Subject: Rail-hung feeding robot for dairy barns

Hello,

We fit out dairy barns and need a feed mixing robot that hangs from overhead rails. The first goes to a farm whose feed alley is too narrow for a tractor and mixer wagon. After that we expect to install about 12 a year.

The farmer loads it once a day with hay, straw, silage and concentrate. It must cut the long material, mix it and then hand out several feeds by weight, on either side of the alley. Between feeds it pushes scattered feed back on the right-hand side, to at least 0.8 m from the alley's centre line. The floor is uneven by 20 mm up or down.

A batch is 5.5 m³ or 1500 kg, and the mixer gets 11 kW. Loaded, the robot travels at 12 m/min or more. Loading is from the rear, over an edge no higher than 1.2 m. Somebody must be able to look into the mix from the front.

The rails are IPE 180 beams, 2380 mm between centres, with undersides 2070 mm above the floor. Their spacing strays by up to 8 mm either way. Please include the first 8 m of both. With these, the empty robot may weigh 3.0 t. Below a height of 1.5 m, nothing may stand more than 1.0 m from the centre line. The supply is 400 V three-phase at 32 A, and the connected load is 12.5 kW.

The air is damp and dusty and carries ammonia, and baler twine gets into everything. People and cattle share the alley, so the robot must stop from full speed when it touches something ahead or behind. It must not run while the loading opening is open.

Price matters, but so does a long life: aim for the middle of the market. Farm mechanics will repair it with ordinary tools.

Kind regards

**Design reasoning**

**What the alley and the batch set**

A batch of 1500 kg in 5.5 m³ is loose feed, about 270 kg/m³. I allow 2400 kg for the empty robot, so 3900 kg or 38 kN hangs on the rails when full. That averages 9.6 kN a corner. The drive sits at the front, so I size the front corners for 11 kN. The other governing case is a jam, when the mixer's gearbox can deliver 7000 N m.

**A long, low hopper**

A tub with one upright screw is simple. At 1.75 m diameter, though, it needs 5.5 / 2.4 = 2.3 m of height, and nobody loads that over a 1.2 m edge. I choose a hopper 3000 mm long and 1750 mm wide at the rim, with walls flared by 17° over two troughs.

Its section of 1.75 m² over 2.98 m holds 5.2 m³ to the side walls' top at 1680 mm, and the augers take about 0.25 m³ of that. The rest heaps some 110 mm above that, between plywood boards at the sides, whose tops are at 2190 mm, and a lower one at the front. End walls are 10 mm, side walls 5 mm and trough plates 8 mm, all S355.

**Two augers, one motor**

A motor for each auger would leave only half the power for the one that meets the bale. One 11 kW motor lets either auger draw all of it. A plain chain would turn both the same way, but I want their tops to turn toward each other. Two equal spur gears do that: module 6 with 92 teeth puts the axes 552 mm apart.

Belts at 125:315 and a 29:1 planetary reducer bring 1460 rpm down to 20. The torque is 72 × 2.52 × 29 = 5260 N m before losses, and 4700 N m after them.

Each auger has left- and right-hand halves that feed toward the middle, where a slanted plate lifts the feed. Fifty-two bolted knives pass a toothed counter-knife of wear steel.

The drive shaft is 42CrMo4. Its weakest section is the 75 mm end, where two keyseats leave a 60 mm core. There 7000 N m gives 16T/πd³ = 165 N/mm², 0.52 of the yield in shear (about 320 for bar over 100 mm).

**Getting the shafts in, and holding the thrust**

The auger tube is 2970 mm long between walls 2980 mm apart, so it cannot go in with its shafts fitted. The augers are lowered in bare. The shafts are then chilled and pushed in through 170 mm holes in the end walls, as shrink fits.

I estimate 47 kN of thrust in a jam, still to be tested. The least interference of 36 µm gives 23 N/mm² on 32 100 mm², which holds about 80 kN at a friction of 0.11. Spherical roller bearings tolerate the welded hopper's misalignment. They locate at the front and float at the rear.

**Hanging and weighing**

Weighing at the wheels would let rail wander and wheel friction into the reading. I put a 2 t beam cell between each crossbeam end and its trolley, so only the body is weighed.

The crossbeam is 70 × 70 × 6 tube. It sees 11 kN × 0.365 m = 4 kN m. With a 25 mm cable hole in its lower wall, that is about 200 N/mm² of the 355 available. If a cell breaks, an M24 bolt reaching into the beam catches the body.

**Rails that stray**

Four trolleys run on the lower flanges, with four 100 mm wheels each. The right pair guides, with 98 mm between wheel flanges on a 91 mm rail. The left pair has 110 mm and floats by ±9.5 mm. The same wheels, axles and plates serve both sides; the washers on the axles set the gauge.

Two 0.37 kW worm gearmotors give 2100 N at 13.2 m/min. Rolling at 2 % of 38 kN takes 770 N, so 1300 N remains for pushing. Driving one wheel per trolley would slip on a wet rail, so gears drive all eight front wheels. These carry at least half the load: 19 kN × 0.15 = 2.9 kN of grip when full, and 1.8 kN when empty.

**Handing out and pushing up**

A cross conveyor would feed evenly but adds a motor, a belt and mass. The augers already press feed to the middle, so a sliding gate in each side wall is enough. It leaves 560 mm open. Feed pressing at 2.7 kPa on 0.3 m² with friction 0.3 resists with under 250 N. The 2500 N screw actuator has the rest for jammed stalks.

A V-plough with rubber skirts hangs on an arm under the trough. A chain helps to tow it when the robot runs toward its drive end. The other way the arm takes the push: 2100 N × 1.01 m on its 50 × 50 × 4 tube is about 220 N/mm² of the 355 available. The lifting actuator gives 2000 N × 0.32 m = 640 N m; even a 50 kg plough one metre out would need only 490. It lifts the nose by 120 mm. For pushing, the actuator's pin sits in the middle of a slot, and the gauge wheel then follows the floor by 12 × 642/320 = ±24 mm.

**People in the alley**

A soft contact edge leads at each end and yields by 90 mm. I estimate 65 mm to stop: 5 to trip, 33 to react and 27 to brake. The rear loading flap has two gas springs and a locking interlock, which holds it shut until the power contactors have been out for 10 s. Two treads at the front bring a person's eyes above a window in the front board.

**Making a dozen a year**

Nothing here repays a casting pattern, and only the flights, 192 a year, repay a simple press tool. Plates are laser-cut and folded, tubes sawn, round parts turned and most of it welded. Flights are slit rings pressed to a helix. The belt guard is vacuum-formed ABS, which needs only a plug. The hopper is painted. Suspension, plough and steps are hot-dip galvanised against the ammonia, so their closed tubes have vents. Motors, reducer, actuators, bearings, cells and most of the controls are bought.

**Power and cables**

The drives add up to 11 + 0.74 + 0.5 kW, and the 24 V supply adds 0.24. The current is about 26 A. Supply comes by a festoon beside the left rail. Leads run in ducts on the front wall, through the front crossbeam, and to the rear in two side conduits.

**Assembly and service**

Weld and paint the hopper, then fit the inverter, ducts and gates. Lower in the augers, push in the shafts, and fit the gears, case, reducer and belts. Plough, steps, crossbeams, flap and controls follow. On site the trolleys go onto the rails and the body is lifted and clamped to the cells. Each knife comes off with two bolts. Each shaft has an M24 thread for a puller, and each auger bearing a grease nipple.

**Check against the brief**

- Batch of 5.5 m³: missed as yet. It fits only when heaped, about 110 mm above the side walls, and no board holds the heap at the rear. A rear board that reaches round to the side boards, which end 550 mm short of the rear wall, must hold it; its height and fixings have to be worked out once the buyer has answered on the loading edge. At the front the window starts about 30 mm above the side walls, so a clear PVC pane, which ammonia doesn't harm, closes it to about 120 mm. 1500 kg: met at the crossbeam; the rest of the suspension is to be tested under load.
- Mixer 11 kW, connected load 12.5 kW, 32 A supply: met.
- Travel speed: met by calculation, 13.2 m/min.
- Cutting and mixing, and weighing accuracy: to be tested.
- Feeding on both sides: met, by a gate on each that opens 560 mm; the flow is to be tested. Pushing reach: met, 0.88 m.
- Uneven floor: met at the gauge wheel, ±24 mm, but missed at the nose, which moves 1170/642 = 1.8 times as far. On a floor 20 mm higher its skirt hangs 10 + 36 − 20 = 26 mm clear, so the skirts must reach deeper there.
- Loading edge: met for about 4.5 m³, 1.02 m over the open flap's ribs. Missed for the rest: the opening ends at 1.58 m, so the top of the batch must go over the rear crossbeam at 1.68 m. Question to the buyer: may it, at 1.8 m with that board, or shall the hopper grow by about 2.98 × (5.5/4.5 − 1) = 0.7 m? That adds about 0.7 × 340 = 240 kg of walls, troughs and augers and makes 2.94 t, so near the 3.0 t allowed that the mass must be worked out first.
- View into the mix: met. Eyes 1.6 m above the upper tread are at 1.97 m, and look down through a window from 1.71 to 1.90 m.
- Stray rails: met, 9.5 + 3.5 = ±13 mm, or 7.5 + 1.5 = ±9 mm on flanges rolled to their limit of 95 mm.
- Mass: not shown yet. My allowance of 2.4 t and 2 × 150 kg for the 8 m rails make 2.7 t of the 3.0 t; the parts have to be added up, and the robot is to be weighed.
- Side limit: met, 0.90 m at the lifted plough.
- Stopping on contact: missed in part, and the 65 mm is to be tested. The edges are 1200 mm wide and low, so the flared hopper and the 2330 mm crossbeams can touch somebody first. Each end needs contact edges as wide as the parts behind them, low down and at crossbeam height.
- No running with the flap open: met, as its interlock drops the contactors. If the batch's top goes in over the rear crossbeam, that opening needs an interlocked cover too.
- Repair with ordinary tools: met for knives and belts; shafts need a puller and liquid nitrogen. Question to the buyer: can your own fitters do those?
- Damp, dust and ammonia: met outside by paint and zinc, except on the trolleys' wheels, axles and gears, which are bare or blackened steel and need zinc plating. Missed in the cabinet, whose filter fan draws ammonia in to the copper. It must become a closed one, with its cooling worked out.
- Twine: the hubs' recesses shield the shaft seals; to be tested.
- Long life: not shown; it has to be worked out for gears, bearings and wheels.
- Price: not costed.

The chutes are open, so with a gate open a hand can reach the augers. Before handover each chute needs a hood with a trip bar round its mouth that stops the mixer: within the 1.0 m side limit the mouth is only about 0.55 m from the knives, and an arm reaches 0.85 m. It has to be tested that the augers stand still before a hand gets to them, and that feed neither clogs the hood nor trips the bar. There is no shear bolt: belt slip, slotted knives and the inverter's limit protect the mixer. A full jam could dent the races of a 22210 bearing at the left auger's front: its equivalent static load would be 27 + 2.8 × 47 = 159 kN, above a rating of about 108 kN. I use a 22310, which has the same 50 mm bore and sees 27 + 1.8 × 47 = 112 kN against about 220 kN. On its rounder corner the circlip would tip below 40 kN, so a square-edged support washer lies between them. The circlip's groove then carries the 47 kN on 229 mm², which is 206 N/mm² of the shaft's yield of about 550.

**What comes next**

The model that follows has none of these changes yet.

1. Contact edges and chute guards: draw them and try them out. They hold up the release.
2. The buyer's two answers: also before release, as a longer hopper changes most parts.
3. Rear board and the interlocked cover over it: hold up the release as well, unless the hopper grows instead.
4. Closed cabinet, zinc on the trolleys' wheels, axles and gears, deeper skirts at the plough's nose, and the sums for mass and long life: also before release.

design.py (build123d, millimetres) builds the pieces and their assembly, and ends with product, the parts list, where each made piece names the folder of its shop programs. Part 1 of 5:

FILE: design.py
"""Rail-hung feed mixing robot, 5.5 m3, 11 kW. x across the alley, y along the rails, the front wall's face at y = 0."""
from collections import defaultdict
from contextlib import contextmanager
from functools import cache
from math import acos, atan2, copysign, cos, degrees, hypot, pi, radians, sin, sqrt, tan

from build123d import *


# Hopper
HOPPER_L, RIM_HALF, RIM_Z, FLARE = 3000, 875, 1610, 17
END_T, WALL_T, TROUGH_T, WALL_BEND_R = 10, 5, 8, 10
INSIDE_L, MIDDLE = HOPPER_L - 2 * END_T, HOPPER_L / 2
GEAR_MODULE, GEAR_TEETH, GEAR_W = 6, 92, 60
AUGER_X, AUGER_Z = GEAR_MODULE * GEAR_TEETH / 2, 620
TROUGH_R, BILGE, TROUGH_FLAT, END_LAP = 270, 45, 55, 9
BAND_X, LIP_W = 850, 50
SILL, SILL_WALL, SILL_Z, SILL_HALF, SILL_STUB_L = 50, 4, 947, 676, 100
KEEL, KEEL_WALL, KEEL_Z, KEEL_OUT, KEEL_BOLTS = 80, 4, 390, 90, (35, 70)
RIDGE_T, RIDGE_Z, RIDGE_H, RIDGE_TOOTH, RIDGE_TEETH = 12, 520, 90, 25, 20
CONDUIT_D, CONDUIT_WALL, CONDUIT_L, CONDUIT_UP = 20, 2, 2700, 470

# Augers
TUBE_D, TUBE_WALL, TUBE_GAP = 219, 6.35, 5
TUBE_Y = END_T + TUBE_GAP
PITCH, TURNS, FLIGHT_R, FLIGHT_T, FLIGHT_Y = 325, 4, 235, 10, 30
FLIGHT_BORE_R, FLIGHT_GAP = TUBE_D / 2 + 0.15, 0.2
SEATS, LAND, SEAT_R = (60, 180, 300), 24, 208  # flat lands pressed into the flight carry the knives
KNIFE_T, KNIFE_BOLTS, KNIFE_SLOT, KNIFE_BEVEL, KNIFE_LAND = 5, 70, (24, 11), 25, 0.5
KNIFE_EDGE = [(86, 33), (-3, 53), (-54, 36), (-69, 4)]
CENTRE_TILT = 20
HUB_L, HUB_RECESS, HUB_SEAT = 155, 12, 138

# Shafts and bearings
SEAT_D, COLLAR_D, DRIVE_D, DRIVE_L, FIT = 90, 100, 75, 140, 0.04
SHRINK, SHRINK_BAND = 0.08, (-0.009, 0.013)  # H7/s6 in the hubs: the keys carry the torque, and the fit the augers' thrust toward the rear
MAIN_BEARING, BOSS_BEARING, WHEEL_BEARING = (80, 140, 33), (50, 110, 40), (20, 47, 20.6)  # 22216, 22310, 3204
BOSS_WASHER = (50.1, 62, 3)  # its square edge keeps the circlip from tipping on the bearing's rounded corner
SEAL, BOSS_SEAL, ADAPTER_SEAL = (COLLAR_D, 125, 12), (60, 80, 8), (SEAT_D - FIT, 120, 12)
PULLER = (24, 36, 46)  # thread in each shaft's outer end for a puller of class 10.9, good for 290 kN: size, tapped and drilled depth
SPIGOT_D, SPIGOT_L, FLANGE_D, FLANGE_PCD, FLANGE_SCREWS = 170, 24, 230, 200, 5
CARRIER_T, HOUSING_T, COVER_T, REAR_BEARING_Z = 8, 28, 17, -5
HUB_KEY, GEAR_KEY, DRIVE_KEY = (25, 14, 125, 9), (25, 14, 56, 9), (20, 12, 125, 7.5)  # DIN 6885: width, height, length, depth in the shaft
KEYWAY_SPAN, PINION_KEYWAY = 100.8, (8, 15.8)
COVER_RECESS, COVER_SINK, COVER_NIPPLE, GEAR_HOLE_D, GEAR_HOLE_PCD = (142, 11), 22.4, (0, -60), 110, 340
COLLAR_Z, GEAR_Z = -TUBE_Y - HUB_RECESS, 18
HUB_KEY_Z, GEAR_KEY_Z = COLLAR_Z - HUB_SEAT / 2, GEAR_Z + GEAR_W / 2
CIRCLIPS = {90: (86.5, 3, 8.2), 80: (76.5, 4, 9.8), 50: (47, 3, 8), 25: (23.9, 1.2, 3), 20: (19, 1.2, 2.6), 47: (49.5, 1.75, 4.4)}  # DIN 471 and 472: groove, thickness, width; heavy type on the augers' bearings
CLIP_PLAY = 0.1

# Transfer case and drive
CASE_HALF, CASE_DEPTH, CASE_T, BAR_T, CASE_ROW = 475, 90, 12, 35, 310
CASE_FACE = CASE_DEPTH + CASE_T
CASE_BOLTS = [side * AUGER_X + step for side in (-1, 1) for step in (-102, 0, 102)]
DOWEL_X, GREASE_AT = 0, (-190, 195)
EDGE_RIB, EDGE_RIB_X, SIGHT, SIGHT_HOLES = (6, 40), 448, (42, 20), [(10, 262), (10, -262)]
BOSS_D, BOSS_H, BOSS_SPIGOT, BOSS_BEARING_Z, BOSS_PCD, CAP_T = 136, 74, 104, 128, 123, 10
RIB_T, RIB_H, LONG_RIB, SHORT_RIB = 8, 35, (292, 11, 50), (159, 30, 34)  # length, angle, offset from the axis
ADAPTER_D, ADAPTER_H, ADAPTER_PCD, ADAPTER_SCREWS, DRIVE_BEARING_Z = 280, 48, 250, 10, 107
REDUCER_Z, REDUCER_FLANGE, DRIVE_END_Z, REDUCTION = CASE_FACE + ADAPTER_H, 20, 148, 29
DRIVE_KEY_Z = DRIVE_END_Z + DRIVE_L / 2
SIDE_COVER_T, SIDE_COVER_X, SIDE_COVER_OUT, SIDE_COVER_LEAN, SIDE_COVER_TOP = 2, 455, 570, 21, 312
SIDE_COVER_SCREWS = [(465, 295), (465, 20), (465, -255)]
CHEEK_T, CHEEK_X, CHEEK_TOP, CHEEK_END = 12, (50, 436), 880, 540
MOTOR_X, MOTOR_Z, MOTOR_Y = 300, 1090, 600
MOTOR_H, MOTOR_FEET, MOTOR_SHAFT = 160, [(x, z) for x in (-127, 127) for z in (108, 318)], (42, 110)  # IEC 160M
TRAY_T, TRAY_L, TRAY_DROP, TRAY_Y, TRAY_BOLTS, TRAY_BOLT_Z = 10, 300, 130, 387, (-100, 100), 848
BELT_TAKE_UP = 22  # the motor goes down so far to take the belts, and up so far as they stretch
TRAY_X, TRAY_Z = (sum(CHEEK_X) + CHEEK_T) / 2, MOTOR_Z - MOTOR_H
JACK_LUG, JACK_LUG_T, JACK_L, JACK_FREE = 40, 20, 90, BELT_TAKE_UP + 4
SMALL_PULLEY, LARGE_PULLEY, PULLEY_W, PULLEY_Y, PULLEY_HUB, GROOVES = 125, 315, 65, 635, (80, 18), (10, 25, 40, 55)  # SPA
GUARD_Y, GUARD_DEPTH, GUARD_T, GUARD_EDGE, GUARD_DRAFT = 606, 194, 3, 80, 3
GUARD_TOP_R, GUARD_HALF, GUARD_BOTTOM_R, GUARD_DROP, GUARD_FLANK, GUARD_KINK_R = 110, 226, 252, 417, 16, 40
GUARD_SCREWS, GUARD_SCREW_Z, BACKPLATE_T, BACKPLATE_PCD, TAB_W, TAB_H = (150, 370), 26, 3, 150, 40, 40

# Suspension
BEAM, BEAM_WALL, BEAM_HALF = 70, 6, 1165
BEAM_TOP = RIM_Z + BEAM
BEAM_INLETS, BEAM_OUTLET_X, BEAM_HOLE = (14, 44), 905, 25  # cable holes
STRUT, STRUT_L, STRUT_X, STRUT_BOLTS = (90, 40, 6), 277, 825, (105, 235)
CELL, CELL_X, CELL_BOLTS, CELL_SPIGOT = 50, 1025, (20, 65), (35, 24)  # the spigot ends short of the hanger's face, so that the washer clamps it
SADDLE_X, SADDLE_T, SADDLE, CLAMP_T, CLAMP_BOLTS = 1062, 20, 114, 15, 84
CELL_Z = BEAM_TOP + SADDLE_T + CELL / 2
HANGER_T, HANGER_W, HANGER_TAB = 25, 80, 60
CATCH, CATCH_GAP = (24, 120), 3  # the catch bolt stands this far under the crossbeam's top wall
CATCH_Z = BEAM_TOP - BEAM_WALL - CATCH_GAP - CATCH[0] / 2

# Rails and trolleys
RAIL_X, RAIL_Z, RAIL_START, RAIL_L = 1190, 2070, -2900, 8000  # one length of the barn's track
RAIL_H, RAIL_W, RAIL_WEB, RAIL_FLANGE, RAIL_ROOT = 180, 91, 5.3, 8, 9  # IPE 180
TRAVEL = (-2000, 1500)  # between the end stops; in the barn it runs the alley's whole length
WHEEL_D, WHEEL_Y, TREAD_W, WHEEL_FLANGE_W = 100, 70, 32, 20
# Two washers on each axle set the gauge. Inside the plates they leave 98 between the flanges, and the right trolleys guide; under the nuts 110, and the left ones float
SHIMS, SHIM_T, FLOATING_IN = 2, 3, 23
WHEEL_IN = {1: FLOATING_IN - SHIMS * SHIM_T, -1: FLOATING_IN}
WHEEL_Z, WHEEL_BEARING_Z = RAIL_FLANGE + WHEEL_D / 2, 8
ROLLING = -360 / (pi * WHEEL_D)  # degrees about +x for each mm of travel
TRAVEL_MODULE, WHEEL_TEETH, PINION_TEETH, WORM_DROP = 4, 30, 54, 50
PINION_Z = WHEEL_Z - sqrt((TRAVEL_MODULE * (WHEEL_TEETH + PINION_TEETH) / 2) ** 2 - WHEEL_Y ** 2)
PLATE_IN, PLATE_T, PLATE_HALF, PLATE_TOP, WINDOW_D, SHAFT_HOLE_D = 80, 10, 140, 100, 140, 36
FLOOR_Z, FLOOR_T, FLOOR_HALF, FLOOR_BOLTS = -260, 20, 85, (-58, 58)
TIE_D, TIE_Y, TIE_Z = 20, 124, -48
GEARMOTOR_FEET = [(x, y) for x in (-37, 37) for y in (-35, 35)]  # across and along the rail
CLAW_H, CLAW_GAP, CLAW_UNDER, CLAW_TIP, CLAW_THROAT = 22, 4, 5, 18, 58  # clears a flange of 95 x 10, the largest to EN 10034
SWITCH_Y, SWITCH_SCREWS, FLAG_T = 120, (-15, 45), 3
BRACKET_T, BRACKET_FOOT, BRACKET_W, BRACKET_Z, BRACKET_END_D = 3, 15, 54, (-30, 63), 66
BRACKET_HOLES, BRACKET_SLOT, SENSOR_AT, SENSOR = [(35, 46), (35, 21)], (32, -60), (68, -102), (18, 22, 54)  # the sensor's thread, and its length before and behind the bracket
STOP, STOP_W, STOP_Z, STOP_BOLTS, BUFFER, BUFFER_PLATE_T = (120, 120, 12), 80, 62, (45, 95), (50, 50), 4
BUFFER_OUT = PLATE_IN + PLATE_T / 2 - RAIL_WEB / 2
FESTOON_X, FESTOON_L, FESTOON_ARMS, ARM_T, ARM_BOLT_X = -1335, 4600, (-2750, -600, 1550), 6, 28
CARRIERS, CARRIER_SHARES, FESTOON_END, SADDLE_Z = (-2160, -1570, -1035, -540, -250), (0.21, 0.45, 0.67, 0.86, 0.95), -2700, 2105
LOOP_BOTTOMS, TOW_SCREWS, TOW_T = (1715, 1735, 1715, 1665, 1625, 1585), (0, 30), 4

# Gates and chutes; "up" is measured along the wall from the auger's axis
GATE_STROKE, GATE_UP, GATE_DOWN, GATE_LAP, GATE_L, GATE_T = 600, 320, -55, 20, 660, 4
WALL_OUT = TROUGH_R + WALL_T
GATE_IN = WALL_OUT + 1
GUIDE_L, GUIDE_Y, GUIDE_PITCH, STRIP_W, STRIP_T, GUIDE_W, GUIDE_T, GUIDE_PLAY = 1310, 1210, 305, 30, 6, 50, 5, 0.3
GUIDES = [(FLARE, GATE_UP + GATE_LAP + GUIDE_PLAY + STRIP_W / 2), (BILGE, GATE_DOWN - GATE_LAP - GUIDE_PLAY - STRIP_W / 2)]
GUIDE_HOLES = [k * GUIDE_PITCH for k in range(-2, 3)]
ACTUATOR_UP, ACTUATOR_Y, ACTUATOR_BOX, ACTUATOR_MOTOR, GATE_PIN_Y = 244, 450, 90, 95, 1785
SEAT_BAR, ACTUATOR_SCREWS = (80, 35), [(up, along) for up in (-32, 135) for along in (-25, 25)]
ACTUATOR_OUT = WALL_OUT + SEAT_BAR[1] + ACTUATOR_BOX / 2
CHUTE_W, CHUTE_T, CHUTE_FLOOR_L = 680, 3, 170

# Pusher
PIVOT_X, PIVOT_Z, PIVOT_Y, PIVOT_L, PIVOT_D, PIVOT_BORE, PIN_D = -300, 215, 410, 530, 50, 40, 25
PIVOT_WALL, BUSH_L, BUSH_FLANGE, BUSH_PRESS, PIVOT_PLAY, LUG_T = 6, 30, 5, 0.09, 0.5, 10
LEVER_L, LEVER_Y, LIFT_L, LIFT, LIFT_STROKE = 320, 480, 375, 6, 50
FLOAT = 12  # to push feed, the rod draws its pin back so far to the middle of the lever's slot: the wheel then follows the floor 24 up and down
ARM, ARM_WALL, PLOUGH_Y, NOSE_X, NOSE_Z, RIDGE_SLOPE, KNEE_L = 50, 4, 850, 880, 92, 33, 352
WING_T, WING_L, WING_SWEEP, WING_X, WING_Z, WING_DROP, DECK_SLOPE = 3, 915, 26, 870, 112, 70, 26
SKIRT_T, SKIRT_H, SKIRT_TOP, SKIRT_BOLTS, SKIRT_BOLT_DROP = 10, 95, 7, (70, 330, 590, 850), 36
REAR_WING_L, REAR_SWEEP, REAR_SKIRT_BOLTS = 570, 45, (70, 285, 500)  # the rear wing passes ahead of the right chute's outlet
CHAIN_SAG, CHAIN_X, EYE_H, EYE_T = 38, 195, 17, 6
GAUGE_D, GAUGE_W, GAUGE_X, GAUGE_Y, GAUGE_Z = 100, 44, 342, 170, 50
OUTRIGGER, OUTRIGGER_H, SPAR_D, SPAR_WALL, SPAR_L = 20, 50, 33.7, 3.2, 760

# Steps, bumpers, handle
STEP_X, TREAD, TREAD_R, TREAD_T, TREAD_Y, TREAD_TOPS = -270, (445, 430), 100, 4, -405, (367, 184)
RIM_BAR, STEP_HANGER, POST, POST_WALL, POST_Z, STEP_PLATE_T, STEP_ARM_H = (4, 40), (8, 60), 60, 4, (328, 414), 15, 30
STEP_BOLTS = [(-52, 22), (65, 22), (90, 118)]
EDGE_BOX_Z, EDGE_BOX_SCREWS = 480, [(-18, 48), (18, -48)]
BUMPER_D, BUMPER_WALL, REAR_ARM_WALL = 60, 4, 8
BUMPER_OUT = GUARD_Y + GUARD_DEPTH  # the bar's face is level with the belt guard, so the whole safety edge leads
EDGE_H, EDGE_CAP_T = 130, 2  # the safety edge gives way by 90; from full speed the robot needs 5 to trip, 33 to react and 27 to brake
STEM_D, STEM_WALL, GRIP_WALL = 33.7, 3.2, 2
HANDLE_SPIGOT, HANDLE_PIN, HANDLE_PIN_Z, SPIGOT_SUNK = (26, 85), (8, 42), 45, 5  # the handle stands in the door's way, so it pulls off a spigot
BUMPER, BUMPER_L, BUMPER_X, BUMPER_END, EDGE_SCREWS, REAR_ARM_L = 30, 1200, 70, 45, (-570, -70, 70, 570), 260
HANDLE_X, HANDLE_Z, HANDLE_L, HANDLE_FOOT_T, HANDLE_SCREWS, DISC_D, DISC_T, GRIP_D, GRIP_L = -592, 1114, 214, 8, (-42, 42), 116, 5, 63.5, 232

# Boards and flap
BOARD_T, SIDE_BOARD, BOARD_Z, BOARD_BOLT_Z, BOARD_BOLTS = 18, (2440, 600), 1590, 1626, [130 + 440 * k for k in range(6)]
FRONT_BOARD, BOARD_LEAN, BOARD_FOOT, LUG_X, LUG_HOLE, BOARD_LUG_T = (1696, 372), 28, 12, 808, 68, 6
WINDOW = (-580, -60, 24, 235)
PANE_T, PANE_TOP, PANE_LAP = 5, 140, 50  # the pane holds the heap back behind the window's lower part
PANE_BOLTS = [(x, y) for x in (WINDOW[0] - PANE_LAP / 2, WINDOW[1] + PANE_LAP / 2) for y in (30, 110)]
FLAP_T, FLAP_Z, FLAP_TOP, FLAP_MARGIN, FLAP_LAP, FLAP_FOLD = 3, 955, 1600, 112, 22, 25
HINGE_X, HINGE_OUT, HINGE_Z, HINGE_T, HINGE_LUG_T, HEEL_W = 400, 75, 912, 8, 20, 32
LATCH_X, LATCH_Z, LATCH_SCREWS, LATCH_STROKE, LATCH_BITE, LATCH_BEVEL = 500, 1552, (-24, 24), 22, 9, 40
FLAP_RIB, FLAP_RIB_Z, BOW_Z, BOW_SCREWS = (6, 30, 570), 990, 1520, (-80, 80)
STAY_X, STAY_OUT, STAY_PINS, STAY_EYE_T = 450, 62, (-300, 110), 10  # the gas springs' pins, below and above the hinge
STAY_TUBE, STAY_ROD, STAY_STROKE, STAY_SPARE = (19, 230), (8, 215), 140, 10  # so much of the stroke is spare with the flap shut
INTERLOCK_Z, INTERLOCK_X, INTERLOCK, INTERLOCK_SCREWS, TONGUE_SCREWS = 1260, 35, (40, 190, 42), (-35, -145), [(-28, -12), (-28, 12)]

# Controls
CABINET, CABINET_D, DOOR_D, CABINET_T, CABINET_X, CABINET_Z = 500, 190, 20, 1.5, -285, 1335
PANEL, PANEL_T, PANEL_Z, PANEL_SCREWS = 450, 3, 14, 420
DIN_ROWS, DIN_L, DIN_SCREWS = (150, 5, -160), 400, (-190, 190)
SCREEN, SCREEN_X, STOP_X, LOCKS = (185, 132), -5, -148, [(-212, 168), (-212, -168)]
SCREEN_BODY, SCREEN_STUDS = (155, 116), (171, 100)
LEGEND, LEGEND_Y, LEGEND_T = (277, 112), -156, 1
BUTTONS = [(-104 + 51 * k, -133) for k in range(5)] + [(-104 + 51 * k, -186) for k in range(4)]
GLANDS, GLAND_OUT, FITTING_OUT = [-192 + 36 * k for k in range(8)], 40, 110
BEACON_X, ISOLATOR_X, INLET_Y, INLET_SCREWS, DOOR_HINGES = 107, 155, 165, (-28, 28), (-170, 170)
DOOR_SWING, LOCK_L = 111.8, DOOR_D + CABINET_T  # the door opens until it meets the motor
FILTER_CUT, FILTER_BEZEL, FAN_X, OUTLET_Y, FILTER_OUT, FAN_DEPTH, OUTLET_DEPTH = 92, 109, 65, 20, 122, 49, 19
EARTH_STUD, EARTH_LUG, WALL_EARTH_AT = (6, 12), (22, 1, 3.5), (-180, 1025)  # the lug's length, thickness and barrel radius
SWITCH_BLOCK = (50, 45, 12, 62)  # the main switch's contacts: two widths, start and end behind the panel
PCB, PCB_T, PCB_HOLES, PCB_AT, STANDOFF = (120, 56), 1.6, [(x, y) for x in (-55, 0, 55) for y in (-23, 23)], (-130, -85), 12
CELL_TERMINALS, TERMINAL_Y, OUTPUT_X = (-38, -17, 17, 38), -22, 54
INVERTER_AT, INVERTER_SCREWS = (552, 1324), [(x, y) for x in (-80, 80) for y in (-229, 229)]
ROOF_T, ROOF_Z, ROOF_L, ROOF_OUT, ROOF_SCREWS = 2, 1566, 256, 215, (-112, 112)
INDICATOR_AT, INDICATOR_SCREWS, INDICATOR_GLANDS = (164, 1471), (-80, 80), (-28, 28)
REAR_STOP_Z, REAR_STOP_SCREWS = 1220, (-27, 27)  # beside the flap, in reach when it lies open
DUCT, DUCT_D, DUCT_Z, DUCT_HALF, RISER_X, RISER_L = 40, 60, 972, 668, 29, 570
DUCT_SCREWS, RISER_SCREWS, RISER_OUTLET = (-600, -100, 600), (120, 480), 338

X, Y, Z = Vector(1, 0, 0), Vector(0, 1, 0), Vector(0, 0, 1)
BASE = (Align.CENTER, Align.CENTER, Align.MIN)
SIDES = (1, -1)
COARSE = {3: 0.5, 4: 0.7, 5: 0.8, 6: 1, 8: 1.25, 10: 1.5, 12: 1.75, 16: 2, 18: 1, 20: 2.5, 22: 1.5, 24: 3, 25: 1.5}
CLINCH_D, VENT_D = 8.7, 10  # holes for self-clinching nuts M6, and to let air and zinc out of galvanised tubes


# ---------------------------------------------------------------- sketches

def sind(angle):
    return sin(radians(angle))


def cosd(angle):
    return cos(radians(angle))


def tand(angle):
    return tan(radians(angle))


def polar(radius, angle):
    return radius * cosd(angle), radius * sind(angle)


def circle_of(diameter, count, start=90):
    return [polar(diameter / 2, start + 360 * k / count) for k in range(count)]


def grid_of(width, height):
    return [(a * width / 2, b * height / 2) for a in SIDES for b in SIDES]


def mirrored(half):
    """The corners of a whole outline from those of its right half."""
    return [*half, *[(-c[0], *c[1:]) for c in reversed(half)]]


def outline(corners):
    """A face through corners (x, y) or (x, y, radius)."""
    if sum(a[0] * b[1] - a[1] * b[0] for a, b in zip(corners, [*corners[1:], corners[0]])) < 0:
        corners = corners[::-1]
    with BuildSketch() as sketch:
        Polygon(*[c[:2] for c in corners], align=None)
        for radius in sorted({c[2] for c in corners if len(c) > 2 and c[2]}):
            fillet([sketch.vertices().sort_by_distance((*c[:2], 0))[0] for c in corners if c[2:] == (radius,)], radius)
    return sketch.sketch


def band(line, thickness, radius):
    """The section of a bent sheet whose metal lies to the right of the line."""
    ways = [(Vector(b) - Vector(a)).normalized() for a, b in zip(line, line[1:])]
    near, far = [], []
    for point, a, b in zip(line, [ways[0], *ways], [*ways, ways[-1]]):
        other = Vector(point) + Vector(a.Y + b.Y, -a.X - b.X) * (thickness / (1 + a.dot(b)))
        turn = a.cross(b).Z
        radii = (0, 0) if abs(turn) < 1e-6 else (radius, radius + thickness) if turn > 0 else (radius + thickness, radius)
        near.append((*point, radii[0]))
        far.append((other.X, other.Y, radii[1]))
    return outline(near + far[::-1])


def rounded(width, height, radius=0, at=(0, 0, 0)):
    return Pos(*at) * outline(mirrored([(width / 2, -height / 2, radius), (width / 2, height / 2, radius)]))


def disc(diameter, bore=0, at=(0, 0, 0)):
    with BuildSketch() as sketch:
        Circle(diameter / 2)
        if bore:
            Circle(bore / 2, mode=Mode.SUBTRACT)
    return Pos(*at) * sketch.sketch


def hexagon(flats, z=0):
    return Pos(0, 0, z) * outline(circle_of(flats / cosd(30), 6, 0))


def box_section(width, height, wall):
    """Cold-formed hollow section, EN 10219."""
    with BuildSketch() as sketch:
        RectangleRounded(width, height, 2 * wall)
        RectangleRounded(width - 2 * wall, height - 2 * wall, wall, mode=Mode.SUBTRACT)
    return sketch.sketch


def channel_section(width, height, wall):
    return outline(mirrored([(width / 2, 0), (width / 2, height), (width / 2 - wall, height), (width / 2 - wall, wall)]))


def stepped(start, steps, edge=1.0, bore=False, root=0):
    """Points (r, z) along steps of (diameter, end), with every outside corner chamfered; root eases the foot of each rising shoulder."""
    points, out = [], -1 if bore else 1
    for k, (diameter, end) in enumerate(steps):
        proud = [not 0 <= j < len(steps) or out * (diameter - steps[j][0]) > 2 * edge for j in (k - 1, k + 1)]
        r = diameter / 2
        points += [(r - out * edge, start), (r, start + edge)] if proud[0] else [(r, start)]
        points += [(r, end - edge), (r - out * edge, end)] if proud[1] else [(r, end - root), (r + root, end)] if root else [(r, end)]
        start = end
    return points


def half_section(outside, inside=None):
    """The half section of a round piece, to revolve about z."""
    inside = inside or [(0, outside[0][1]), (0, outside[-1][1])]
    return Plane.XZ * outline([*outside, *inside[::-1]])


def clip_groove(seat, z):
    """Seat diameter, groove diameter, start and width of a circlip's groove."""
    return seat, CIRCLIPS[seat][0], z, CIRCLIPS[seat][1] + CLIP_PLAY


def groove_section(seat, groove, z, width):
    mouth = seat / 2 + copysign(1, seat - groove)
    return Plane.XZ * outline([(groove / 2, z), (mouth, z), (mouth, z + width), (groove / 2, z + width)])


def gear_outline(module, teeth):
    """Involute teeth at 20 degrees, one on +x, with 0.08 modules of backlash; the fillets that the hob leaves at the roots are not drawn"""
    pitch = module * teeth / 2
    base, root, tip = pitch * cosd(20), pitch - 1.25 * module, pitch + module

    def half(r):
        roll = acos(min(1, base / r))
        return degrees((pi / 2 - 0.08) / teeth + tand(20) - radians(20) - tan(roll) + roll)

    foot = max(root, base)
    with BuildLine() as tooth:
        for hand in SIDES:
            ThreePointArc(*[polar(r, hand * half(r)) for r in (foot, 0.6 * foot + 0.4 * tip, tip)])
            if base > root:
                Line(polar(root, hand * half(root)), polar(base, hand * half(base)))
        RadiusArc(polar(tip, half(tip)), polar(tip, -half(tip)), tip)
        RadiusArc(polar(root, 360 / teeth - half(root)), polar(root, half(root)), root)
    with BuildSketch() as sketch:
        make_face([Rot(0, 0, 360 * k / teeth) * edge for k in range(teeth) for edge in tooth.edges()])
    return sketch.sketch


def mitre(z, angle):
    """A saw cut through the axis at z, leaning by angle toward +x."""
    return Plane((0, 0, z), z_dir=(-sind(angle), 0, cosd(angle)))


# ---------------------------------------------------------------- hopper

def edge_x(z):
    """Half the width of the end walls at height z."""
    return RIM_HALF - (RIM_Z - z) * tand(FLARE)


def on_wall(out, up, lean=FLARE):
    """A point of the section, from the auger's axis: out square to a wall that leans so, and up along it."""
    return out * cosd(lean) + up * sind(lean), up * cosd(lean) - out * sind(lean)


def crease(out, upper, lower):
    return on_wall(out, -out * tand((lower - upper) / 2), upper)


def flap_edge(side, z):
    """On the flap's side edge at height z, seen from behind: y up the edge."""
    return Pos(side * (edge_x(z) - FLAP_MARGIN), z) * Rot(0, 0, -side * FLARE)


def wall_plane(out, up, lean, along=0):
    return Plane((*on_wall(out, up, lean), along), x_dir=-Z, z_dir=(*on_wall(1, 0, lean), 0))


STRUT_HOLES = [(side * (STRUT_X - s * sind(FLARE)), RIM_Z - s * cosd(FLARE) - AUGER_Z) for side in SIDES for s in STRUT_BOLTS]
AUGER_AXES = [(side * AUGER_X, 0) for side in SIDES]
FLANGE_HOLES = circle_of(FLANGE_PCD, FLANGE_SCREWS)
WALL_M8 = ([(CABINET_X + x, CABINET_Z + z) for x, z in grid_of(PANEL_SCREWS, PANEL_SCREWS)]
           + [(INVERTER_AT[0] + x, INVERTER_AT[1] + z) for x, z in INVERTER_SCREWS] + [(HANDLE_X, HANDLE_Z + z) for z in HANDLE_SCREWS])
DUCT_HOLES = [(x, DUCT_Z) for x in DUCT_SCREWS] + [(RISER_X, DUCT_Z + DUCT / 2 + z) for z in RISER_SCREWS]
ROOF_HOLES = [(INVERTER_AT[0] + x, ROOF_Z + 22) for x in ROOF_SCREWS]
WALL_M6 = [*DUCT_HOLES, *ROOF_HOLES, WALL_EARTH_AT] + [(INDICATOR_AT[0] + x, INDICATOR_AT[1]) for x in INDICATOR_SCREWS]
TONGUE_SEAT, REAR_STOP_SEAT = flap_edge(-1, INTERLOCK_Z) * Rot(0, 0, 180), flap_edge(1, REAR_STOP_Z) * Pos(FLAP_MARGIN / 2, 0)
INTERLOCK_SEAT = flap_edge(-1, INTERLOCK_Z) * Pos(-INTERLOCK_X, 0)


def make_front_wall():
    """Origin midway between the augers. A lashing ear stands out on the right."""
    foot = AUGER_Z - CASE_ROW - BAR_T / 2
    corners = mirrored([(edge_x(foot), foot), (RIM_HALF, RIM_Z), (BAND_X + WALL_T, BEAM_TOP)])
    corners[1:1] = [(edge_x(990), 990), (edge_x(990) + 50, 975, 10), (edge_x(1085) + 50, 1070, 10), (edge_x(1085), 1085)]
    with BuildPart() as wall:
        extrude(Pos(0, -AUGER_Z) * outline(corners), END_T)
        with Locations(AUGER_AXES):
            Hole(SPIGOT_D / 2 + 0.2)
            with Locations(FLANGE_HOLES):
                Hole(4)
        with Locations(STRUT_HOLES):
            Hole(8.75)
        with Locations((0, -AUGER_Z)):
            with Locations(WALL_M8):
                Hole(4)
            with Locations(WALL_M6):
                Hole(3)
    return wall.part


def make_rear_wall():
    lower = [Vector(crease(WALL_OUT + END_LAP, *leans)) + Vector(AUGER_X, AUGER_Z) for leans in ((BILGE, 90), (FLARE, BILGE))]
    opening = [(edge_x(z) - FLAP_MARGIN - FLAP_LAP, z, 30) for z in (FLAP_Z + FLAP_LAP, FLAP_TOP - FLAP_LAP)]
    with BuildPart() as wall:
        extrude(Pos(0, -AUGER_Z) * outline(mirrored([*[(p.X, p.Y) for p in lower], (RIM_HALF, RIM_Z), (BAND_X + WALL_T, BEAM_TOP)])), END_T)
        extrude(Pos(0, -AUGER_Z) * outline(mirrored(opening)), END_T, mode=Mode.SUBTRACT)
        extrude(rounded(KEEL + 0.4, KEEL + 0.4, 2 * KEEL_WALL, (0, KEEL_Z - AUGER_Z)), END_T, mode=Mode.SUBTRACT)
        with Locations(AUGER_AXES):
            Hole(SPIGOT_D / 2 + 0.2)
            with Locations(FLANGE_HOLES):
                Hole(5)
        with Locations(STRUT_HOLES):
            Hole(8.75)
        with Locations((0, -AUGER_Z)):
            with Locations([REAR_STOP_SEAT * Pos(x, x) for x in REAR_STOP_SCREWS], [INTERLOCK_SEAT * Pos(0, y) for y in INTERLOCK_SCREWS]):
                Hole(3)
    return wall.part


@cache
def make_right_side_wall():
    """Origin on the auger's axis at mid-length, z toward the drive end."""
    band_x, top = BAND_X - AUGER_X, BEAM_TOP - AUGER_Z
    shoulder = on_wall(TROUGH_R, (band_x - TROUGH_R * cosd(FLARE)) / sind(FLARE))
    line = [(TROUGH_FLAT, -TROUGH_R), crease(TROUGH_R, BILGE, 90), crease(TROUGH_R, FLARE, BILGE), shoulder, (band_x, top - WALL_T), (band_x - LIP_W, top - WALL_T)]
    opening = [on_wall(200, GATE_DOWN, BILGE), on_wall(350, GATE_DOWN, BILGE), on_wall(350, GATE_UP), on_wall(200, GATE_UP)]
    with BuildPart() as wall:
        extrude(band(line, WALL_T, WALL_BEND_R), INSIDE_L / 2, both=True)
        extrude(outline(opening), GATE_STROKE / 2 - GATE_LAP / 2, both=True, mode=Mode.SUBTRACT)
        with Locations([wall_plane(WALL_OUT, up, lean, MIDDLE - GUIDE_Y + along) for lean, up in GUIDES for along in GUIDE_HOLES]):
            Hole(4.5, WALL_T)
        with Locations([Plane((band_x + WALL_T, BOARD_BOLT_Z - AUGER_Z, MIDDLE - y), z_dir=X) for y in BOARD_BOLTS]):
            Hole(5.5, WALL_T)
    return wall.part


def make_left_side_wall():
    with BuildPart() as wall:
        mirror(make_right_side_wall(), Plane.XY)
    return wall.part


def make_trough_plate():
    """Rolled round the auger until it meets the counter-knife"""
    outer = TROUGH_R + TROUGH_T
    end = 180 + degrees(acos((AUGER_X - RIDGE_T / 2) / outer))
    with BuildPart() as plate:
        with BuildSketch():
            with BuildLine():
                Polyline((0, -outer), (TROUGH_FLAT, -outer), (TROUGH_FLAT, -TROUGH_R), (0, -TROUGH_R))
                RadiusArc((0, -TROUGH_R), polar(TROUGH_R, end), TROUGH_R)
                Line(polar(TROUGH_R, end), polar(outer, end))
                RadiusArc(polar(outer, end), (0, -outer), -outer)
            make_face()
        extrude(amount=INSIDE_L / 2, both=True)
    return plate.part


def make_counter_knife():
    step = INSIDE_L / RIDGE_TEETH / 2
    teeth = [(INSIDE_L / 2 - k * step, RIDGE_H - RIDGE_TOOTH * (k % 2 == 0)) for k in range(2 * RIDGE_TEETH + 1)]
    with BuildPart() as bar:
        extrude(outline([(-INSIDE_L / 2, 0), (INSIDE_L / 2, 0), *teeth]), RIDGE_T / 2, both=True)
    return bar.part


def make_keel():
    """Origin in the rear wall's face; the open end takes the rear bumper."""
    with BuildPart() as keel:
        extrude(Pos(0, 0, END_T - HOPPER_L) * box_section(KEEL, KEEL, KEEL_WALL), HOPPER_L - END_T + KEEL_OUT)
        with Locations([Plane((0, -KEEL / 2, z), z_dir=-Y) for z in KEEL_BOLTS]):
            Hole(4.5, KEEL_WALL)
    return keel.part


def make_rear_sill():
    with BuildPart() as sill:
        extrude(box_section(SILL, SILL, SILL_WALL), SILL_HALF, both=True)
    return sill.part


def make_front_sill():
    with BuildPart() as sill:
        extrude(box_section(SILL, SILL, SILL_WALL), SILL_STUB_L)
    return sill.part


def make_conduit():
    with BuildPart() as tube:
        extrude(disc(CONDUIT_D, CONDUIT_D - 2 * CONDUIT_WALL), CONDUIT_L / 2, both=True)
    return tube.part


def make_case_bar():
    with BuildPart() as bar:
        Box(2 * CASE_HALF - 10, BAR_T, CASE_DEPTH, align=BASE)
        with Locations([(x, 0, CASE_DEPTH) for x in CASE_BOLTS]):
            Hole(8, 28)
            Hole(7, 34)
        with Locations((DOWEL_X, 0, CASE_DEPTH)):
            Hole(5, 20)
            with Locations((0, 0, -23)):
                Cone(0, 5, 3, align=BASE, mode=Mode.SUBTRACT)
    return bar.part


def make_board_lug():
    with BuildPart() as lug:
        extrude(outline([(-52, 0), (44, 0), (44, 94, 10), (-22, 94, 10), (-52, 52, 10)]), BOARD_LUG_T / 2, both=True)
        with Locations((0, LUG_HOLE)):
            Hole(5.5)
    return lug.part


def make_side_board():
    length, height = SIDE_BOARD
    with BuildPart() as board:
        extrude(outline([(0, 0), (length - END_T, 0), (length - END_T, height, 120), (0, height)]), BOARD_T / 2, both=True)
        with Locations([(y - END_T, BOARD_BOLT_Z - BOARD_Z) for y in BOARD_BOLTS]):
            Hole(6)
    return board.part


def make_front_board():
    left, right, low, high = WINDOW
    with BuildPart() as board:
        extrude(rounded(*FRONT_BOARD, 0, (0, FRONT_BOARD[1] / 2)), BOARD_T)
        extrude(rounded(right - left, high - low, 8, ((left + right) / 2, (low + high) / 2)), BOARD_T, mode=Mode.SUBTRACT)
        with Locations([(side * LUG_X, LUG_HOLE - BOARD_FOOT) for side in SIDES], PANE_BOLTS):
            Hole(6)
    return board.part


def make_window_pane():
    left, right = WINDOW[0] - PANE_LAP, WINDOW[1] + PANE_LAP
    with BuildPart() as pane:
        extrude(rounded(right - left, PANE_TOP, 0, ((left + right) / 2, PANE_TOP / 2)), PANE_T)
        with Locations(PANE_BOLTS):
            Hole(6)
    return pane.part


def make_loading_flap():
    height, fold = FLAP_TOP - FLAP_Z, 3 * FLAP_T
    low, high = edge_x(FLAP_Z + fold) - FLAP_MARGIN, edge_x(FLAP_TOP - fold) - FLAP_MARGIN
    line = [(FLAP_T, FLAP_FOLD), (FLAP_T, FLAP_T), (height - FLAP_T, FLAP_T), (height - FLAP_T, FLAP_FOLD)]
    with BuildPart() as flap:
        extrude(Plane.YZ * band(line, FLAP_T, FLAP_T), RIM_HALF, both=True)
        extrude(outline(mirrored([(low, 0), (low, fold), (high, height - fold), (high, height)])), FLAP_FOLD, mode=Mode.INTERSECT)
        with Locations([(side * LATCH_X + x, LATCH_Z - FLAP_Z) for side in SIDES for x in LATCH_SCREWS]):
            Hole(3.5)
        with Locations([Pos(0, -FLAP_Z) * TONGUE_SEAT * Pos(*at) for at in TONGUE_SCREWS]):
            Hole(3.5)
        with Locations([(x, BOW_Z - FLAP_Z) for x in BOW_SCREWS]):
            Hole(4.5)
    return flap.part


def make_flap_rib():
    """On the flap's inner face, behind each hinge arm"""
    thickness, height, length = FLAP_RIB
    with BuildPart() as rib:
        extrude(outline([(0, 0), (length, 0), (length, 10), (length / 2, height, 100), (90, height, 100), (0, 10)]), thickness / 2, both=True)
    return rib.part


def make_stay_lug():
    """Origin on a gas spring's pin, y away from the wall or the flap"""
    with BuildPart() as lug:
        extrude(outline(mirrored([(50, -STAY_OUT), (10, 14, 14)])), LUG_T / 2, both=True)
        Hole(4)
    return lug.part


def make_flap_hinge_arm():
    """Origin on the pivot, x away from the wall. The heel meets the sill's underside when the flap lies level."""
    face, fold, foot = FLAP_T - HINGE_OUT, FLAP_FOLD + 4 - HINGE_OUT, FLAP_Z - HINGE_Z
    heel = HINGE_Z - (SILL_Z - SILL)
    with BuildPart() as arm:
        extrude(outline([(face, foot + 10), (fold, foot + 10), (-18, foot, 8), (-18, -18, 16), (heel, -18, 4), (heel, -55), (heel + HEEL_W, -55, 6),
                         (heel + HEEL_W, 25, 40), (-30, 190, 150), (face + 8, 240), (face, 240)]), HINGE_T / 2, both=True)
        Hole(8.15)
    return arm.part


def make_flap_hinge_lug():
    foot = SILL - HINGE_OUT
    with BuildPart() as lug:
        extrude(outline([(foot, -16), (17, -16, 15), (17, 16, 15), (foot, 28)]), HINGE_LUG_T / 2, both=True)
        Hole(6)
    return lug.part


# ---------------------------------------------------------------- augers

LEAD = PITCH / (2 * pi)
FLIGHT_RISE = FLIGHT_T / 2 * hypot(1, LEAD / SEAT_R)
FLIGHT_STATIONS = [FLIGHT_GAP, *[seat + hand * LAND for seat in SEATS for hand in (-1, 1)], 360 - FLIGHT_GAP]
FLIGHT_SECTORS = [[a + (b - a) * k / 6 for k in range(7)] for a, b in zip(FLIGHT_STATIONS, FLIGHT_STATIONS[1:])]


def flight_height(radius, angle):
    """The flight's middle surface: a helix that runs into a plane at each knife."""
    half = 180 / len(SEATS)
    off = min((angle - seat for seat in SEATS), key=abs)
    flat = max(-LAND, min(LAND, off))
    return LEAD * (radians(angle) + (radius / SEAT_R * sind(flat) - radians(flat)) * min(1, (half - abs(off)) / (half - LAND)))


def flight_section(angle):
    corners = [(FLIGHT_BORE_R, -1), (FLIGHT_R, -1), (FLIGHT_R, 1), (FLIGHT_BORE_R, 1)]
    return Rot(0, 0, angle) * (Plane.XZ * outline([(r, flight_height(r, angle) + face * FLIGHT_RISE) for r, face in corners]))


FLIGHT_SLOTS = [Rot(0, 0, seat) * Pos(SEAT_R, hand * KNIFE_BOLTS / 2 / hypot(1, LEAD / SEAT_R)) for seat in SEATS for hand in SIDES]


@cache
def make_right_hand_flight():
    with BuildPart() as flight:
        for sector in FLIGHT_SECTORS:
            loft([flight_section(angle) for angle in sector])
        with BuildSketch():
            with Locations(FLIGHT_SLOTS):
                SlotOverall(*KNIFE_SLOT, rotation=90)
        extrude(amount=PITCH, mode=Mode.SUBTRACT)
    return flight.part


def make_left_hand_flight():
    with BuildPart() as flight:
        mirror(make_right_hand_flight(), Plane.XZ)
    return flight.part


def knife_outline():
    """Origin between the bolts, y outward; four teeth and a straight point."""
    with BuildSketch() as sketch:
        add(outline([(-69, -4), (60, -51, 45), (86, 33), (48, 41), (39, 36, 8), (26, 48, 4), (12, 35, 8), (-3, 54, 4),
                     (-16, 27, 7), (-31, 45, 4), (-41, 24, 6), (-53, 36, 3), (-66, 10)]))
        with Locations((KNIFE_BOLTS / 2, 0)):
            SlotOverall(*KNIFE_SLOT, rotation=70, mode=Mode.SUBTRACT)
        with Locations((-KNIFE_BOLTS / 2, 0)):
            SlotOverall(16, KNIFE_SLOT[1], rotation=70, mode=Mode.SUBTRACT)
    return sketch.sketch


def make_knife():
    with BuildPart() as knife:
        extrude(knife_outline(), KNIFE_T)
        for a, b in zip(KNIFE_EDGE, KNIFE_EDGE[1:]):
            outward = (Vector(b) - Vector(a)).normalized().cross(Z)
            split(bisect_by=Plane((*a, KNIFE_LAND), z_dir=Z * cosd(KNIFE_BEVEL) + outward * sind(KNIFE_BEVEL)), keep=Keep.BOTTOM)
    return knife.part


def make_centre_plate():
    """Slanted two-lobed plate that lifts the feed where the flows meet"""
    reach = (FLIGHT_BORE_R + FLIGHT_T / 2 * sind(CENTRE_TILT)) / cosd(CENTRE_TILT)
    with BuildPart() as plate:
        with BuildSketch():
            Circle(FLIGHT_R)
            Rectangle(2 * FLIGHT_R, 2 * reach + 110, mode=Mode.INTERSECT)
            SlotOverall(2 * reach, 2 * FLIGHT_BORE_R, rotation=90, mode=Mode.SUBTRACT)
            with Locations(grid_of(2 * SEAT_R, KNIFE_BOLTS)):
                SlotOverall(*KNIFE_SLOT, rotation=90, mode=Mode.SUBTRACT)
        extrude(amount=FLIGHT_T / 2, both=True)
    return plate.part


def make_auger_tube():
    with BuildPart() as tube:
        extrude(disc(TUBE_D, TUBE_D - 2 * TUBE_WALL), MIDDLE - TUBE_Y, both=True)
    return tube.part


HUB = stepped(-HUB_L, [(135, -45), (TUBE_D - 2 * TUBE_WALL - 0.3, 0)]), stepped(-HUB_L, [(SEAT_D, -HUB_RECESS), (SPIGOT_D + 4, 0)], bore=True)


def make_auger_hub():
    """The rim is turned to suit its pipe, and both hubs are bored in line once welded. The recess runs round the seal housing's spigot and keeps twine out"""
    with BuildPart() as hub:
        revolve(half_section(*HUB))
        extrude(rounded(KEYWAY_SPAN, HUB_KEY[0]), -HUB_L, mode=Mode.SUBTRACT)
    return hub.part


# The shafts' origin lies in the end wall's outer face, z outward.
HUB_END, GEAR_END = COLLAR_Z - HUB_SEAT, GEAR_Z + GEAR_W
HUB_SEAT_D, JOURNAL_D, BOSS_JOURNAL_D = SEAT_D + SHRINK, MAIN_BEARING[0] + 0.02, BOSS_BEARING[0] + 0.02  # ground
DRIVE_SHAFT = stepped(HUB_END, [(HUB_SEAT_D, COLLAR_Z), (COLLAR_D, GEAR_Z), (SEAT_D - FIT, DRIVE_BEARING_Z), (JOURNAL_D, DRIVE_END_Z), (DRIVE_D - FIT, DRIVE_END_Z + DRIVE_L)])
DRIVE_SHAFT_GROOVES = [clip_groove(SEAT_D, GEAR_END), clip_groove(MAIN_BEARING[0], DRIVE_BEARING_Z + MAIN_BEARING[2])]
DRIVEN_SHAFT = stepped(HUB_END, [(HUB_SEAT_D, COLLAR_Z), (COLLAR_D, GEAR_Z), (SEAT_D - FIT, GEAR_END + 10), (BOSS_SEAL[0], BOSS_BEARING_Z), (BOSS_JOURNAL_D, BOSS_BEARING_Z + BOSS_BEARING[2] + BOSS_WASHER[2] + 7)])
DRIVEN_SHAFT_GROOVES = [clip_groove(SEAT_D, GEAR_END), clip_groove(BOSS_BEARING[0], BOSS_BEARING_Z + BOSS_BEARING[2] + BOSS_WASHER[2])]
REAR_STUB = stepped(HUB_END, [(HUB_SEAT_D, COLLAR_Z), (COLLAR_D, REAR_BEARING_Z), (JOURNAL_D, REAR_BEARING_Z + MAIN_BEARING[2] + 8)])
REAR_STUB_GROOVES = [clip_groove(MAIN_BEARING[0], REAR_BEARING_Z + MAIN_BEARING[2])]
PULLER_HOLE = {"radius": (PULLER[0] - COARSE[PULLER[0]]) / 2, "counter_bore_radius": PULLER[0] / 2, "counter_bore_depth": PULLER[1], "depth": PULLER[2]}
# Keyseats, two opposite each other: middle, length, width, radius of the floor.
DRIVEN_KEYSEATS = [(HUB_KEY_Z, HUB_KEY[2], HUB_KEY[0] - FIT, SEAT_D / 2 - HUB_KEY[3]), (GEAR_KEY_Z, GEAR_KEY[2] + GEAR_KEY[0], GEAR_KEY[0], SEAT_D / 2 - GEAR_KEY[3])]
DRIVE_KEYSEATS = [*DRIVEN_KEYSEATS, (DRIVE_KEY_Z, DRIVE_KEY[2], DRIVE_KEY[0] - FIT, DRIVE_D / 2 - DRIVE_KEY[3])]


def keyseat_floors(seats):
    floors = []
    for z, length, width, floor in seats:
        with BuildSketch(*[Plane((side * floor, 0, z), x_dir=Z, z_dir=X * side) for side in SIDES]) as sketch:
            SlotOverall(length, width)
        floors += sketch.sketch.faces()
    return floors


def make_drive_shaft():
    with BuildPart() as shaft:
        revolve(half_section(DRIVE_SHAFT))
        for groove in DRIVE_SHAFT_GROOVES:
            revolve(groove_section(*groove), mode=Mode.SUBTRACT)
        extrude(keyseat_floors(DRIVE_KEYSEATS), 20, mode=Mode.SUBTRACT)
        with Locations((0, 0, DRIVE_SHAFT[-1][1])):
            CounterBoreHole(**PULLER_HOLE)
    return shaft.part


def make_driven_shaft():
    with BuildPart() as shaft:
        revolve(half_section(DRIVEN_SHAFT))
        for groove in DRIVEN_SHAFT_GROOVES:
            revolve(groove_section(*groove), mode=Mode.SUBTRACT)
        extrude(keyseat_floors(DRIVEN_KEYSEATS), 20, mode=Mode.SUBTRACT)
        with Locations((0, 0, DRIVEN_SHAFT[-1][1])):
            CounterBoreHole(**PULLER_HOLE)
    return shaft.part


def make_rear_stub_shaft():
    with BuildPart() as shaft:
        revolve(half_section(REAR_STUB))
        revolve(groove_section(*REAR_STUB_GROOVES[0]), mode=Mode.SUBTRACT)
        with Locations((0, 0, REAR_STUB[-1][1])):
            CounterBoreHole(**PULLER_HOLE)
    return shaft.part


SEAL_CARRIER = stepped(-SPIGOT_L, [(SPIGOT_D, 0), (FLANGE_D, CARRIER_T)]), stepped(-SPIGOT_L, [(SEAL[1], SEAL[2] - SPIGOT_L), (COLLAR_D + 10, CARRIER_T)], bore=True)
REAR_HOUSING = (stepped(-SPIGOT_L, [(SPIGOT_D, 0), (FLANGE_D, HOUSING_T)]),
                stepped(-SPIGOT_L, [(SEAL[1], SEAL[2] - SPIGOT_L), (COLLAR_D + 10, REAR_BEARING_Z - 3), (MAIN_BEARING[1], HOUSING_T)], bore=True))
REAR_COVER = stepped(0, [(FLANGE_D, COVER_T)], 3)
BOSS_SEAT = BOSS_BEARING_Z - CASE_FACE
BOSS = stepped(-CASE_T, [(BOSS_SPIGOT, 0), (BOSS_D, BOSS_H)]), stepped(-CASE_T, [(BOSS_SEAL[1], BOSS_SEAT), (BOSS_BEARING[1], BOSS_H)], bore=True)
CAP_SPIGOT = BOSS_H - BOSS_SEAT - BOSS_BEARING[2] - 0.2
BOSS_CAP = stepped(-CAP_SPIGOT, [(BOSS_BEARING[1] - 0.1, 0), (BOSS_D, CAP_T)]), stepped(-CAP_SPIGOT, [(BOSS_BEARING[1] - 10, 4), (40, CAP_T)], bore=True)
ADAPTER = (stepped(-10, [(SPIGOT_D, 0), (ADAPTER_D, ADAPTER_H)]),
           stepped(-10, [(ADAPTER_SEAL[1], DRIVE_BEARING_Z - CASE_FACE), (MAIN_BEARING[1], ADAPTER_H)], bore=True))
ADAPTER_HOLES, BOSS_HOLES = circle_of(ADAPTER_PCD, ADAPTER_SCREWS), circle_of(BOSS_PCD, 4, 45)
# Grease reaches each front bearing through the groove round its outer ring.
BOSS_NIPPLE = Plane((-BOSS_D / 2, 0, BOSS_SEAT + BOSS_BEARING[2] / 2), z_dir=-X).location
ADAPTER_NIPPLE = Plane((*polar(ADAPTER_D / 2, 252), DRIVE_BEARING_Z - CASE_FACE + MAIN_BEARING[2] / 2), z_dir=(*polar(1, 252), 0)).location


def make_seal_carrier():
    with BuildPart() as carrier:
        revolve(half_section(*SEAL_CARRIER))
        with Locations(FLANGE_HOLES):
            Hole(4.5)
    return carrier.part


def make_rear_bearing_housing():
    with BuildPart() as housing:
        revolve(half_section(*REAR_HOUSING))
        with Locations(FLANGE_HOLES):
            Hole(5.5)
    return housing.part

def make_rear_bearing_cover():
    with BuildPart() as cover:
        revolve(half_section(REAR_COVER))
        Cylinder(COVER_RECESS[0] / 2, COVER_RECESS[1], align=BASE, mode=Mode.SUBTRACT)
        with Locations([(*at, COVER_T) for at in FLANGE_HOLES]):
            CounterSinkHole(5.5, COVER_SINK / 2, counter_sink_angle=90)
        with Locations(COVER_NIPPLE):
            Hole(3)
    return cover.part


def make_bearing_boss():
    with BuildPart() as boss:
        revolve(half_section(*BOSS))
        with Locations([(*at, BOSS_H) for at in BOSS_HOLES]):
            Hole(3, 12)
            Hole(2.5, 15)
        with Locations(BOSS_NIPPLE):
            Hole(3, 8)
            Hole(2.5, BOSS_D / 2)
    return boss.part


def make_boss_cap():
    with BuildPart() as cap:
        revolve(half_section(*BOSS_CAP))
        with Locations(BOSS_HOLES):
            Hole(3.3)
    return cap.part


def make_reducer_adapter():
    with BuildPart() as adapter:
        revolve(half_section(*ADAPTER))
        with Locations(ADAPTER_HOLES):
            Hole(6.75)
        with Locations(ADAPTER_NIPPLE):
            Hole(4, 10)
            Hole(3.4, ADAPTER_D / 2)
    return adapter.part


# ---------------------------------------------------------------- mixer drive

GEAR_HOLES, GEAR_LEAD_IN = circle_of(GEAR_HOLE_PCD, 6), 1


def make_transfer_gear():
    with BuildPart() as gear:
        extrude(gear_outline(GEAR_MODULE, GEAR_TEETH), GEAR_W, dir=Z)
        with Locations(Plane.YX):
            CounterSinkHole(SEAT_D / 2, SEAT_D / 2 + GEAR_LEAD_IN, counter_sink_angle=90)
        extrude(rounded(KEYWAY_SPAN, GEAR_KEY[0]), GEAR_W, mode=Mode.SUBTRACT)
        with Locations(GEAR_HOLES):
            Hole(GEAR_HOLE_D / 2)
    return gear.part


def make_case_plate():
    with BuildPart() as plate:
        extrude(rounded(2 * CASE_HALF, 2 * CASE_ROW + BAR_T, 6), CASE_T)
        with Locations([(x, row * CASE_ROW) for x in CASE_BOLTS for row in SIDES]):
            Hole(8.75)
        with Locations([(DOWEL_X, row * CASE_ROW) for row in SIDES]):
            Hole(5)
        with Locations((-AUGER_X, 0)):
            Hole(BOSS_SPIGOT / 2 + 0.15)
        with Locations((AUGER_X, 0)):
            Hole(SPIGOT_D / 2 + 0.15)
            with Locations(ADAPTER_HOLES):
                Hole(6)
        with Locations([(STEP_X + x, POST_Z[0] + z - AUGER_Z) for x, z in STEP_BOLTS]):
            Hole(6)
        with Locations(mirrored(SIDE_COVER_SCREWS), [(STEP_X + x, EDGE_BOX_Z + z - AUGER_Z) for x, z in EDGE_BOX_SCREWS], GREASE_AT):
            Hole(3)
        with BuildSketch():  # sight holes above and below the gears' mesh
            with Locations(SIGHT_HOLES):
                SlotOverall(*SIGHT)
        extrude(amount=CASE_T, mode=Mode.SUBTRACT)
    return plate.part


def make_edge_rib():
    with BuildPart() as rib:
        extrude(rounded(*EDGE_RIB), CASE_ROW + BAR_T / 2, both=True)
    return rib.part


def make_long_rib():
    with BuildPart() as rib:
        extrude(outline([(0, 0), (LONG_RIB[0], 0), (LONG_RIB[0], RIB_H + 25), (0, RIB_H)]), RIB_T / 2, both=True)
    return rib.part


def make_short_rib():
    with BuildPart() as rib:
        extrude(outline([(0, 0), (SHORT_RIB[0], 0), (SHORT_RIB[0], 10), (0, RIB_H)]), RIB_T / 2, both=True)
    return rib.part


def make_motor_cheek():
    """Origin on the case plate at the augers' height, x away from the plate."""
    length, top = CHEEK_END - CASE_FACE, CHEEK_TOP - AUGER_Z
    with BuildPart() as cheek:
        extrude(outline([(0, -250), (length, -185, 10), (length, top, 10), (0, top)]), CHEEK_T)
        with Locations([(TRAY_Y + y - CASE_FACE, TRAY_BOLT_Z - AUGER_Z) for y in TRAY_BOLTS]):
            Hole(6)
    return cheek.part


def make_jack_lug():
    with BuildPart() as lug:
        Box(JACK_LUG, JACK_LUG, JACK_LUG_T, align=BASE)
        Hole(6)
    return lug.part


def make_motor_tray():
    """Origin in the middle of the top face. Two jack screws raise it in its slots to tension the belts."""
    half = TRAY_X - CHEEK_X[0]
    with BuildPart() as tray:
        extrude(Plane.XZ * band([(half, -TRAY_DROP), (half, -TRAY_T), (-half, -TRAY_T), (-half, -TRAY_DROP)], TRAY_T, 12), TRAY_L / 2, both=True)
        with BuildSketch(Plane.YZ):
            with Locations([(y, TRAY_BOLT_Z - TRAY_Z) for y in TRAY_BOLTS]):
                SlotOverall(2 * BELT_TAKE_UP + 13, 13, rotation=90)
        extrude(amount=half + TRAY_T, both=True, mode=Mode.SUBTRACT)
        with Locations([(MOTOR_X + x - TRAY_X, TRAY_Y - MOTOR_Y + back) for x, back in MOTOR_FEET]):
            Hole(6.75, TRAY_T)
    return tray.part


def flange_plane(a, b):
    """Across the sheet's edge from a to b: x outward (to the edge's right), y along z, its normal back toward a."""
    way = (Vector(b) - Vector(a)).normalized()
    return Plane((*b, 0), x_dir=way.cross(Z), z_dir=-way)


@cache
def make_right_gear_cover():
    """Closes the case round the gear that stands out at its side; origin in the middle of the case plate's outer face."""
    t, bend = SIDE_COVER_T, 2 * SIDE_COVER_T
    out, top, foot = SIDE_COVER_OUT - bend, SIDE_COVER_TOP - bend, -CASE_ROW + 20
    knee = -(SIDE_COVER_OUT - AUGER_X) * tand(SIDE_COVER_LEAN / 2)
    toe = (out - (knee - foot) * tand(SIDE_COVER_LEAN), foot)
    edges = [(toe, (out - 2 * sind(SIDE_COVER_LEAN), knee - 2 * cosd(SIDE_COVER_LEAN))), ((out, knee + 2), (out, top - 2)), ((out - 2, top), (CASE_HALF + 2, top))]
    with BuildPart() as cover:
        extrude(outline([(SIDE_COVER_X, foot), toe, (out, knee), (out, top), (SIDE_COVER_X, top)]), t)
        for a, b in edges:
            extrude(flange_plane(a, b) * band([(t, 2 - CASE_FACE), (t, 0), (-1, 0)], t, t), (Vector(b) - Vector(a)).length)
        with Locations(SIDE_COVER_SCREWS):
            Hole(3.5)
    return cover.part


def make_left_gear_cover():
    with BuildPart() as cover:
        mirror(make_right_gear_cover(), Plane.YZ)
    return cover.part


def guard_outline(inset, kink=GUARD_KINK_R):
    """The pear round both pulleys, its origin on the motor's axis."""
    top, half, bottom = GUARD_TOP_R - inset, GUARD_HALF - inset, GUARD_BOTTOM_R - inset
    neck = polar(top, GUARD_FLANK)
    side = [(half, -GUARD_DROP - sqrt(bottom ** 2 - half ** 2)), (half, neck[1] - (half - neck[0]) / tand(GUARD_FLANK)), neck]
    other = mirrored(side)[3:]
    with BuildSketch() as sketch:
        with BuildLine():
            Polyline(side)
            ThreePointArc(neck, (0, top), other[0])
            Polyline(other)
            ThreePointArc(other[-1], (0, -GUARD_DROP - bottom), side[0])
        make_face()
        fillet([v for v in sketch.vertices() if v.Y < 0], kink)
    return sketch.sketch


def guard_sections(wall, below=0):
    """Outlines of the guard's skin, wall inside its outer face, from the rim over the rolled edge."""
    straight = GUARD_DEPTH - GUARD_EDGE
    centre = straight * tand(GUARD_DRAFT) + GUARD_EDGE / cosd(GUARD_DRAFT)
    levels = [(wall / cosd(GUARD_DRAFT) - below * tand(GUARD_DRAFT), -below)]
    levels += [(centre - (GUARD_EDGE - wall) * cosd(a), straight + (GUARD_EDGE - wall) * sind(a)) for a in (GUARD_DRAFT, 15, 30, 45, 60, 72, 84)]
    return [Pos(0, 0, z) * guard_outline(inset, GUARD_KINK_R - wall) for inset, z in levels]
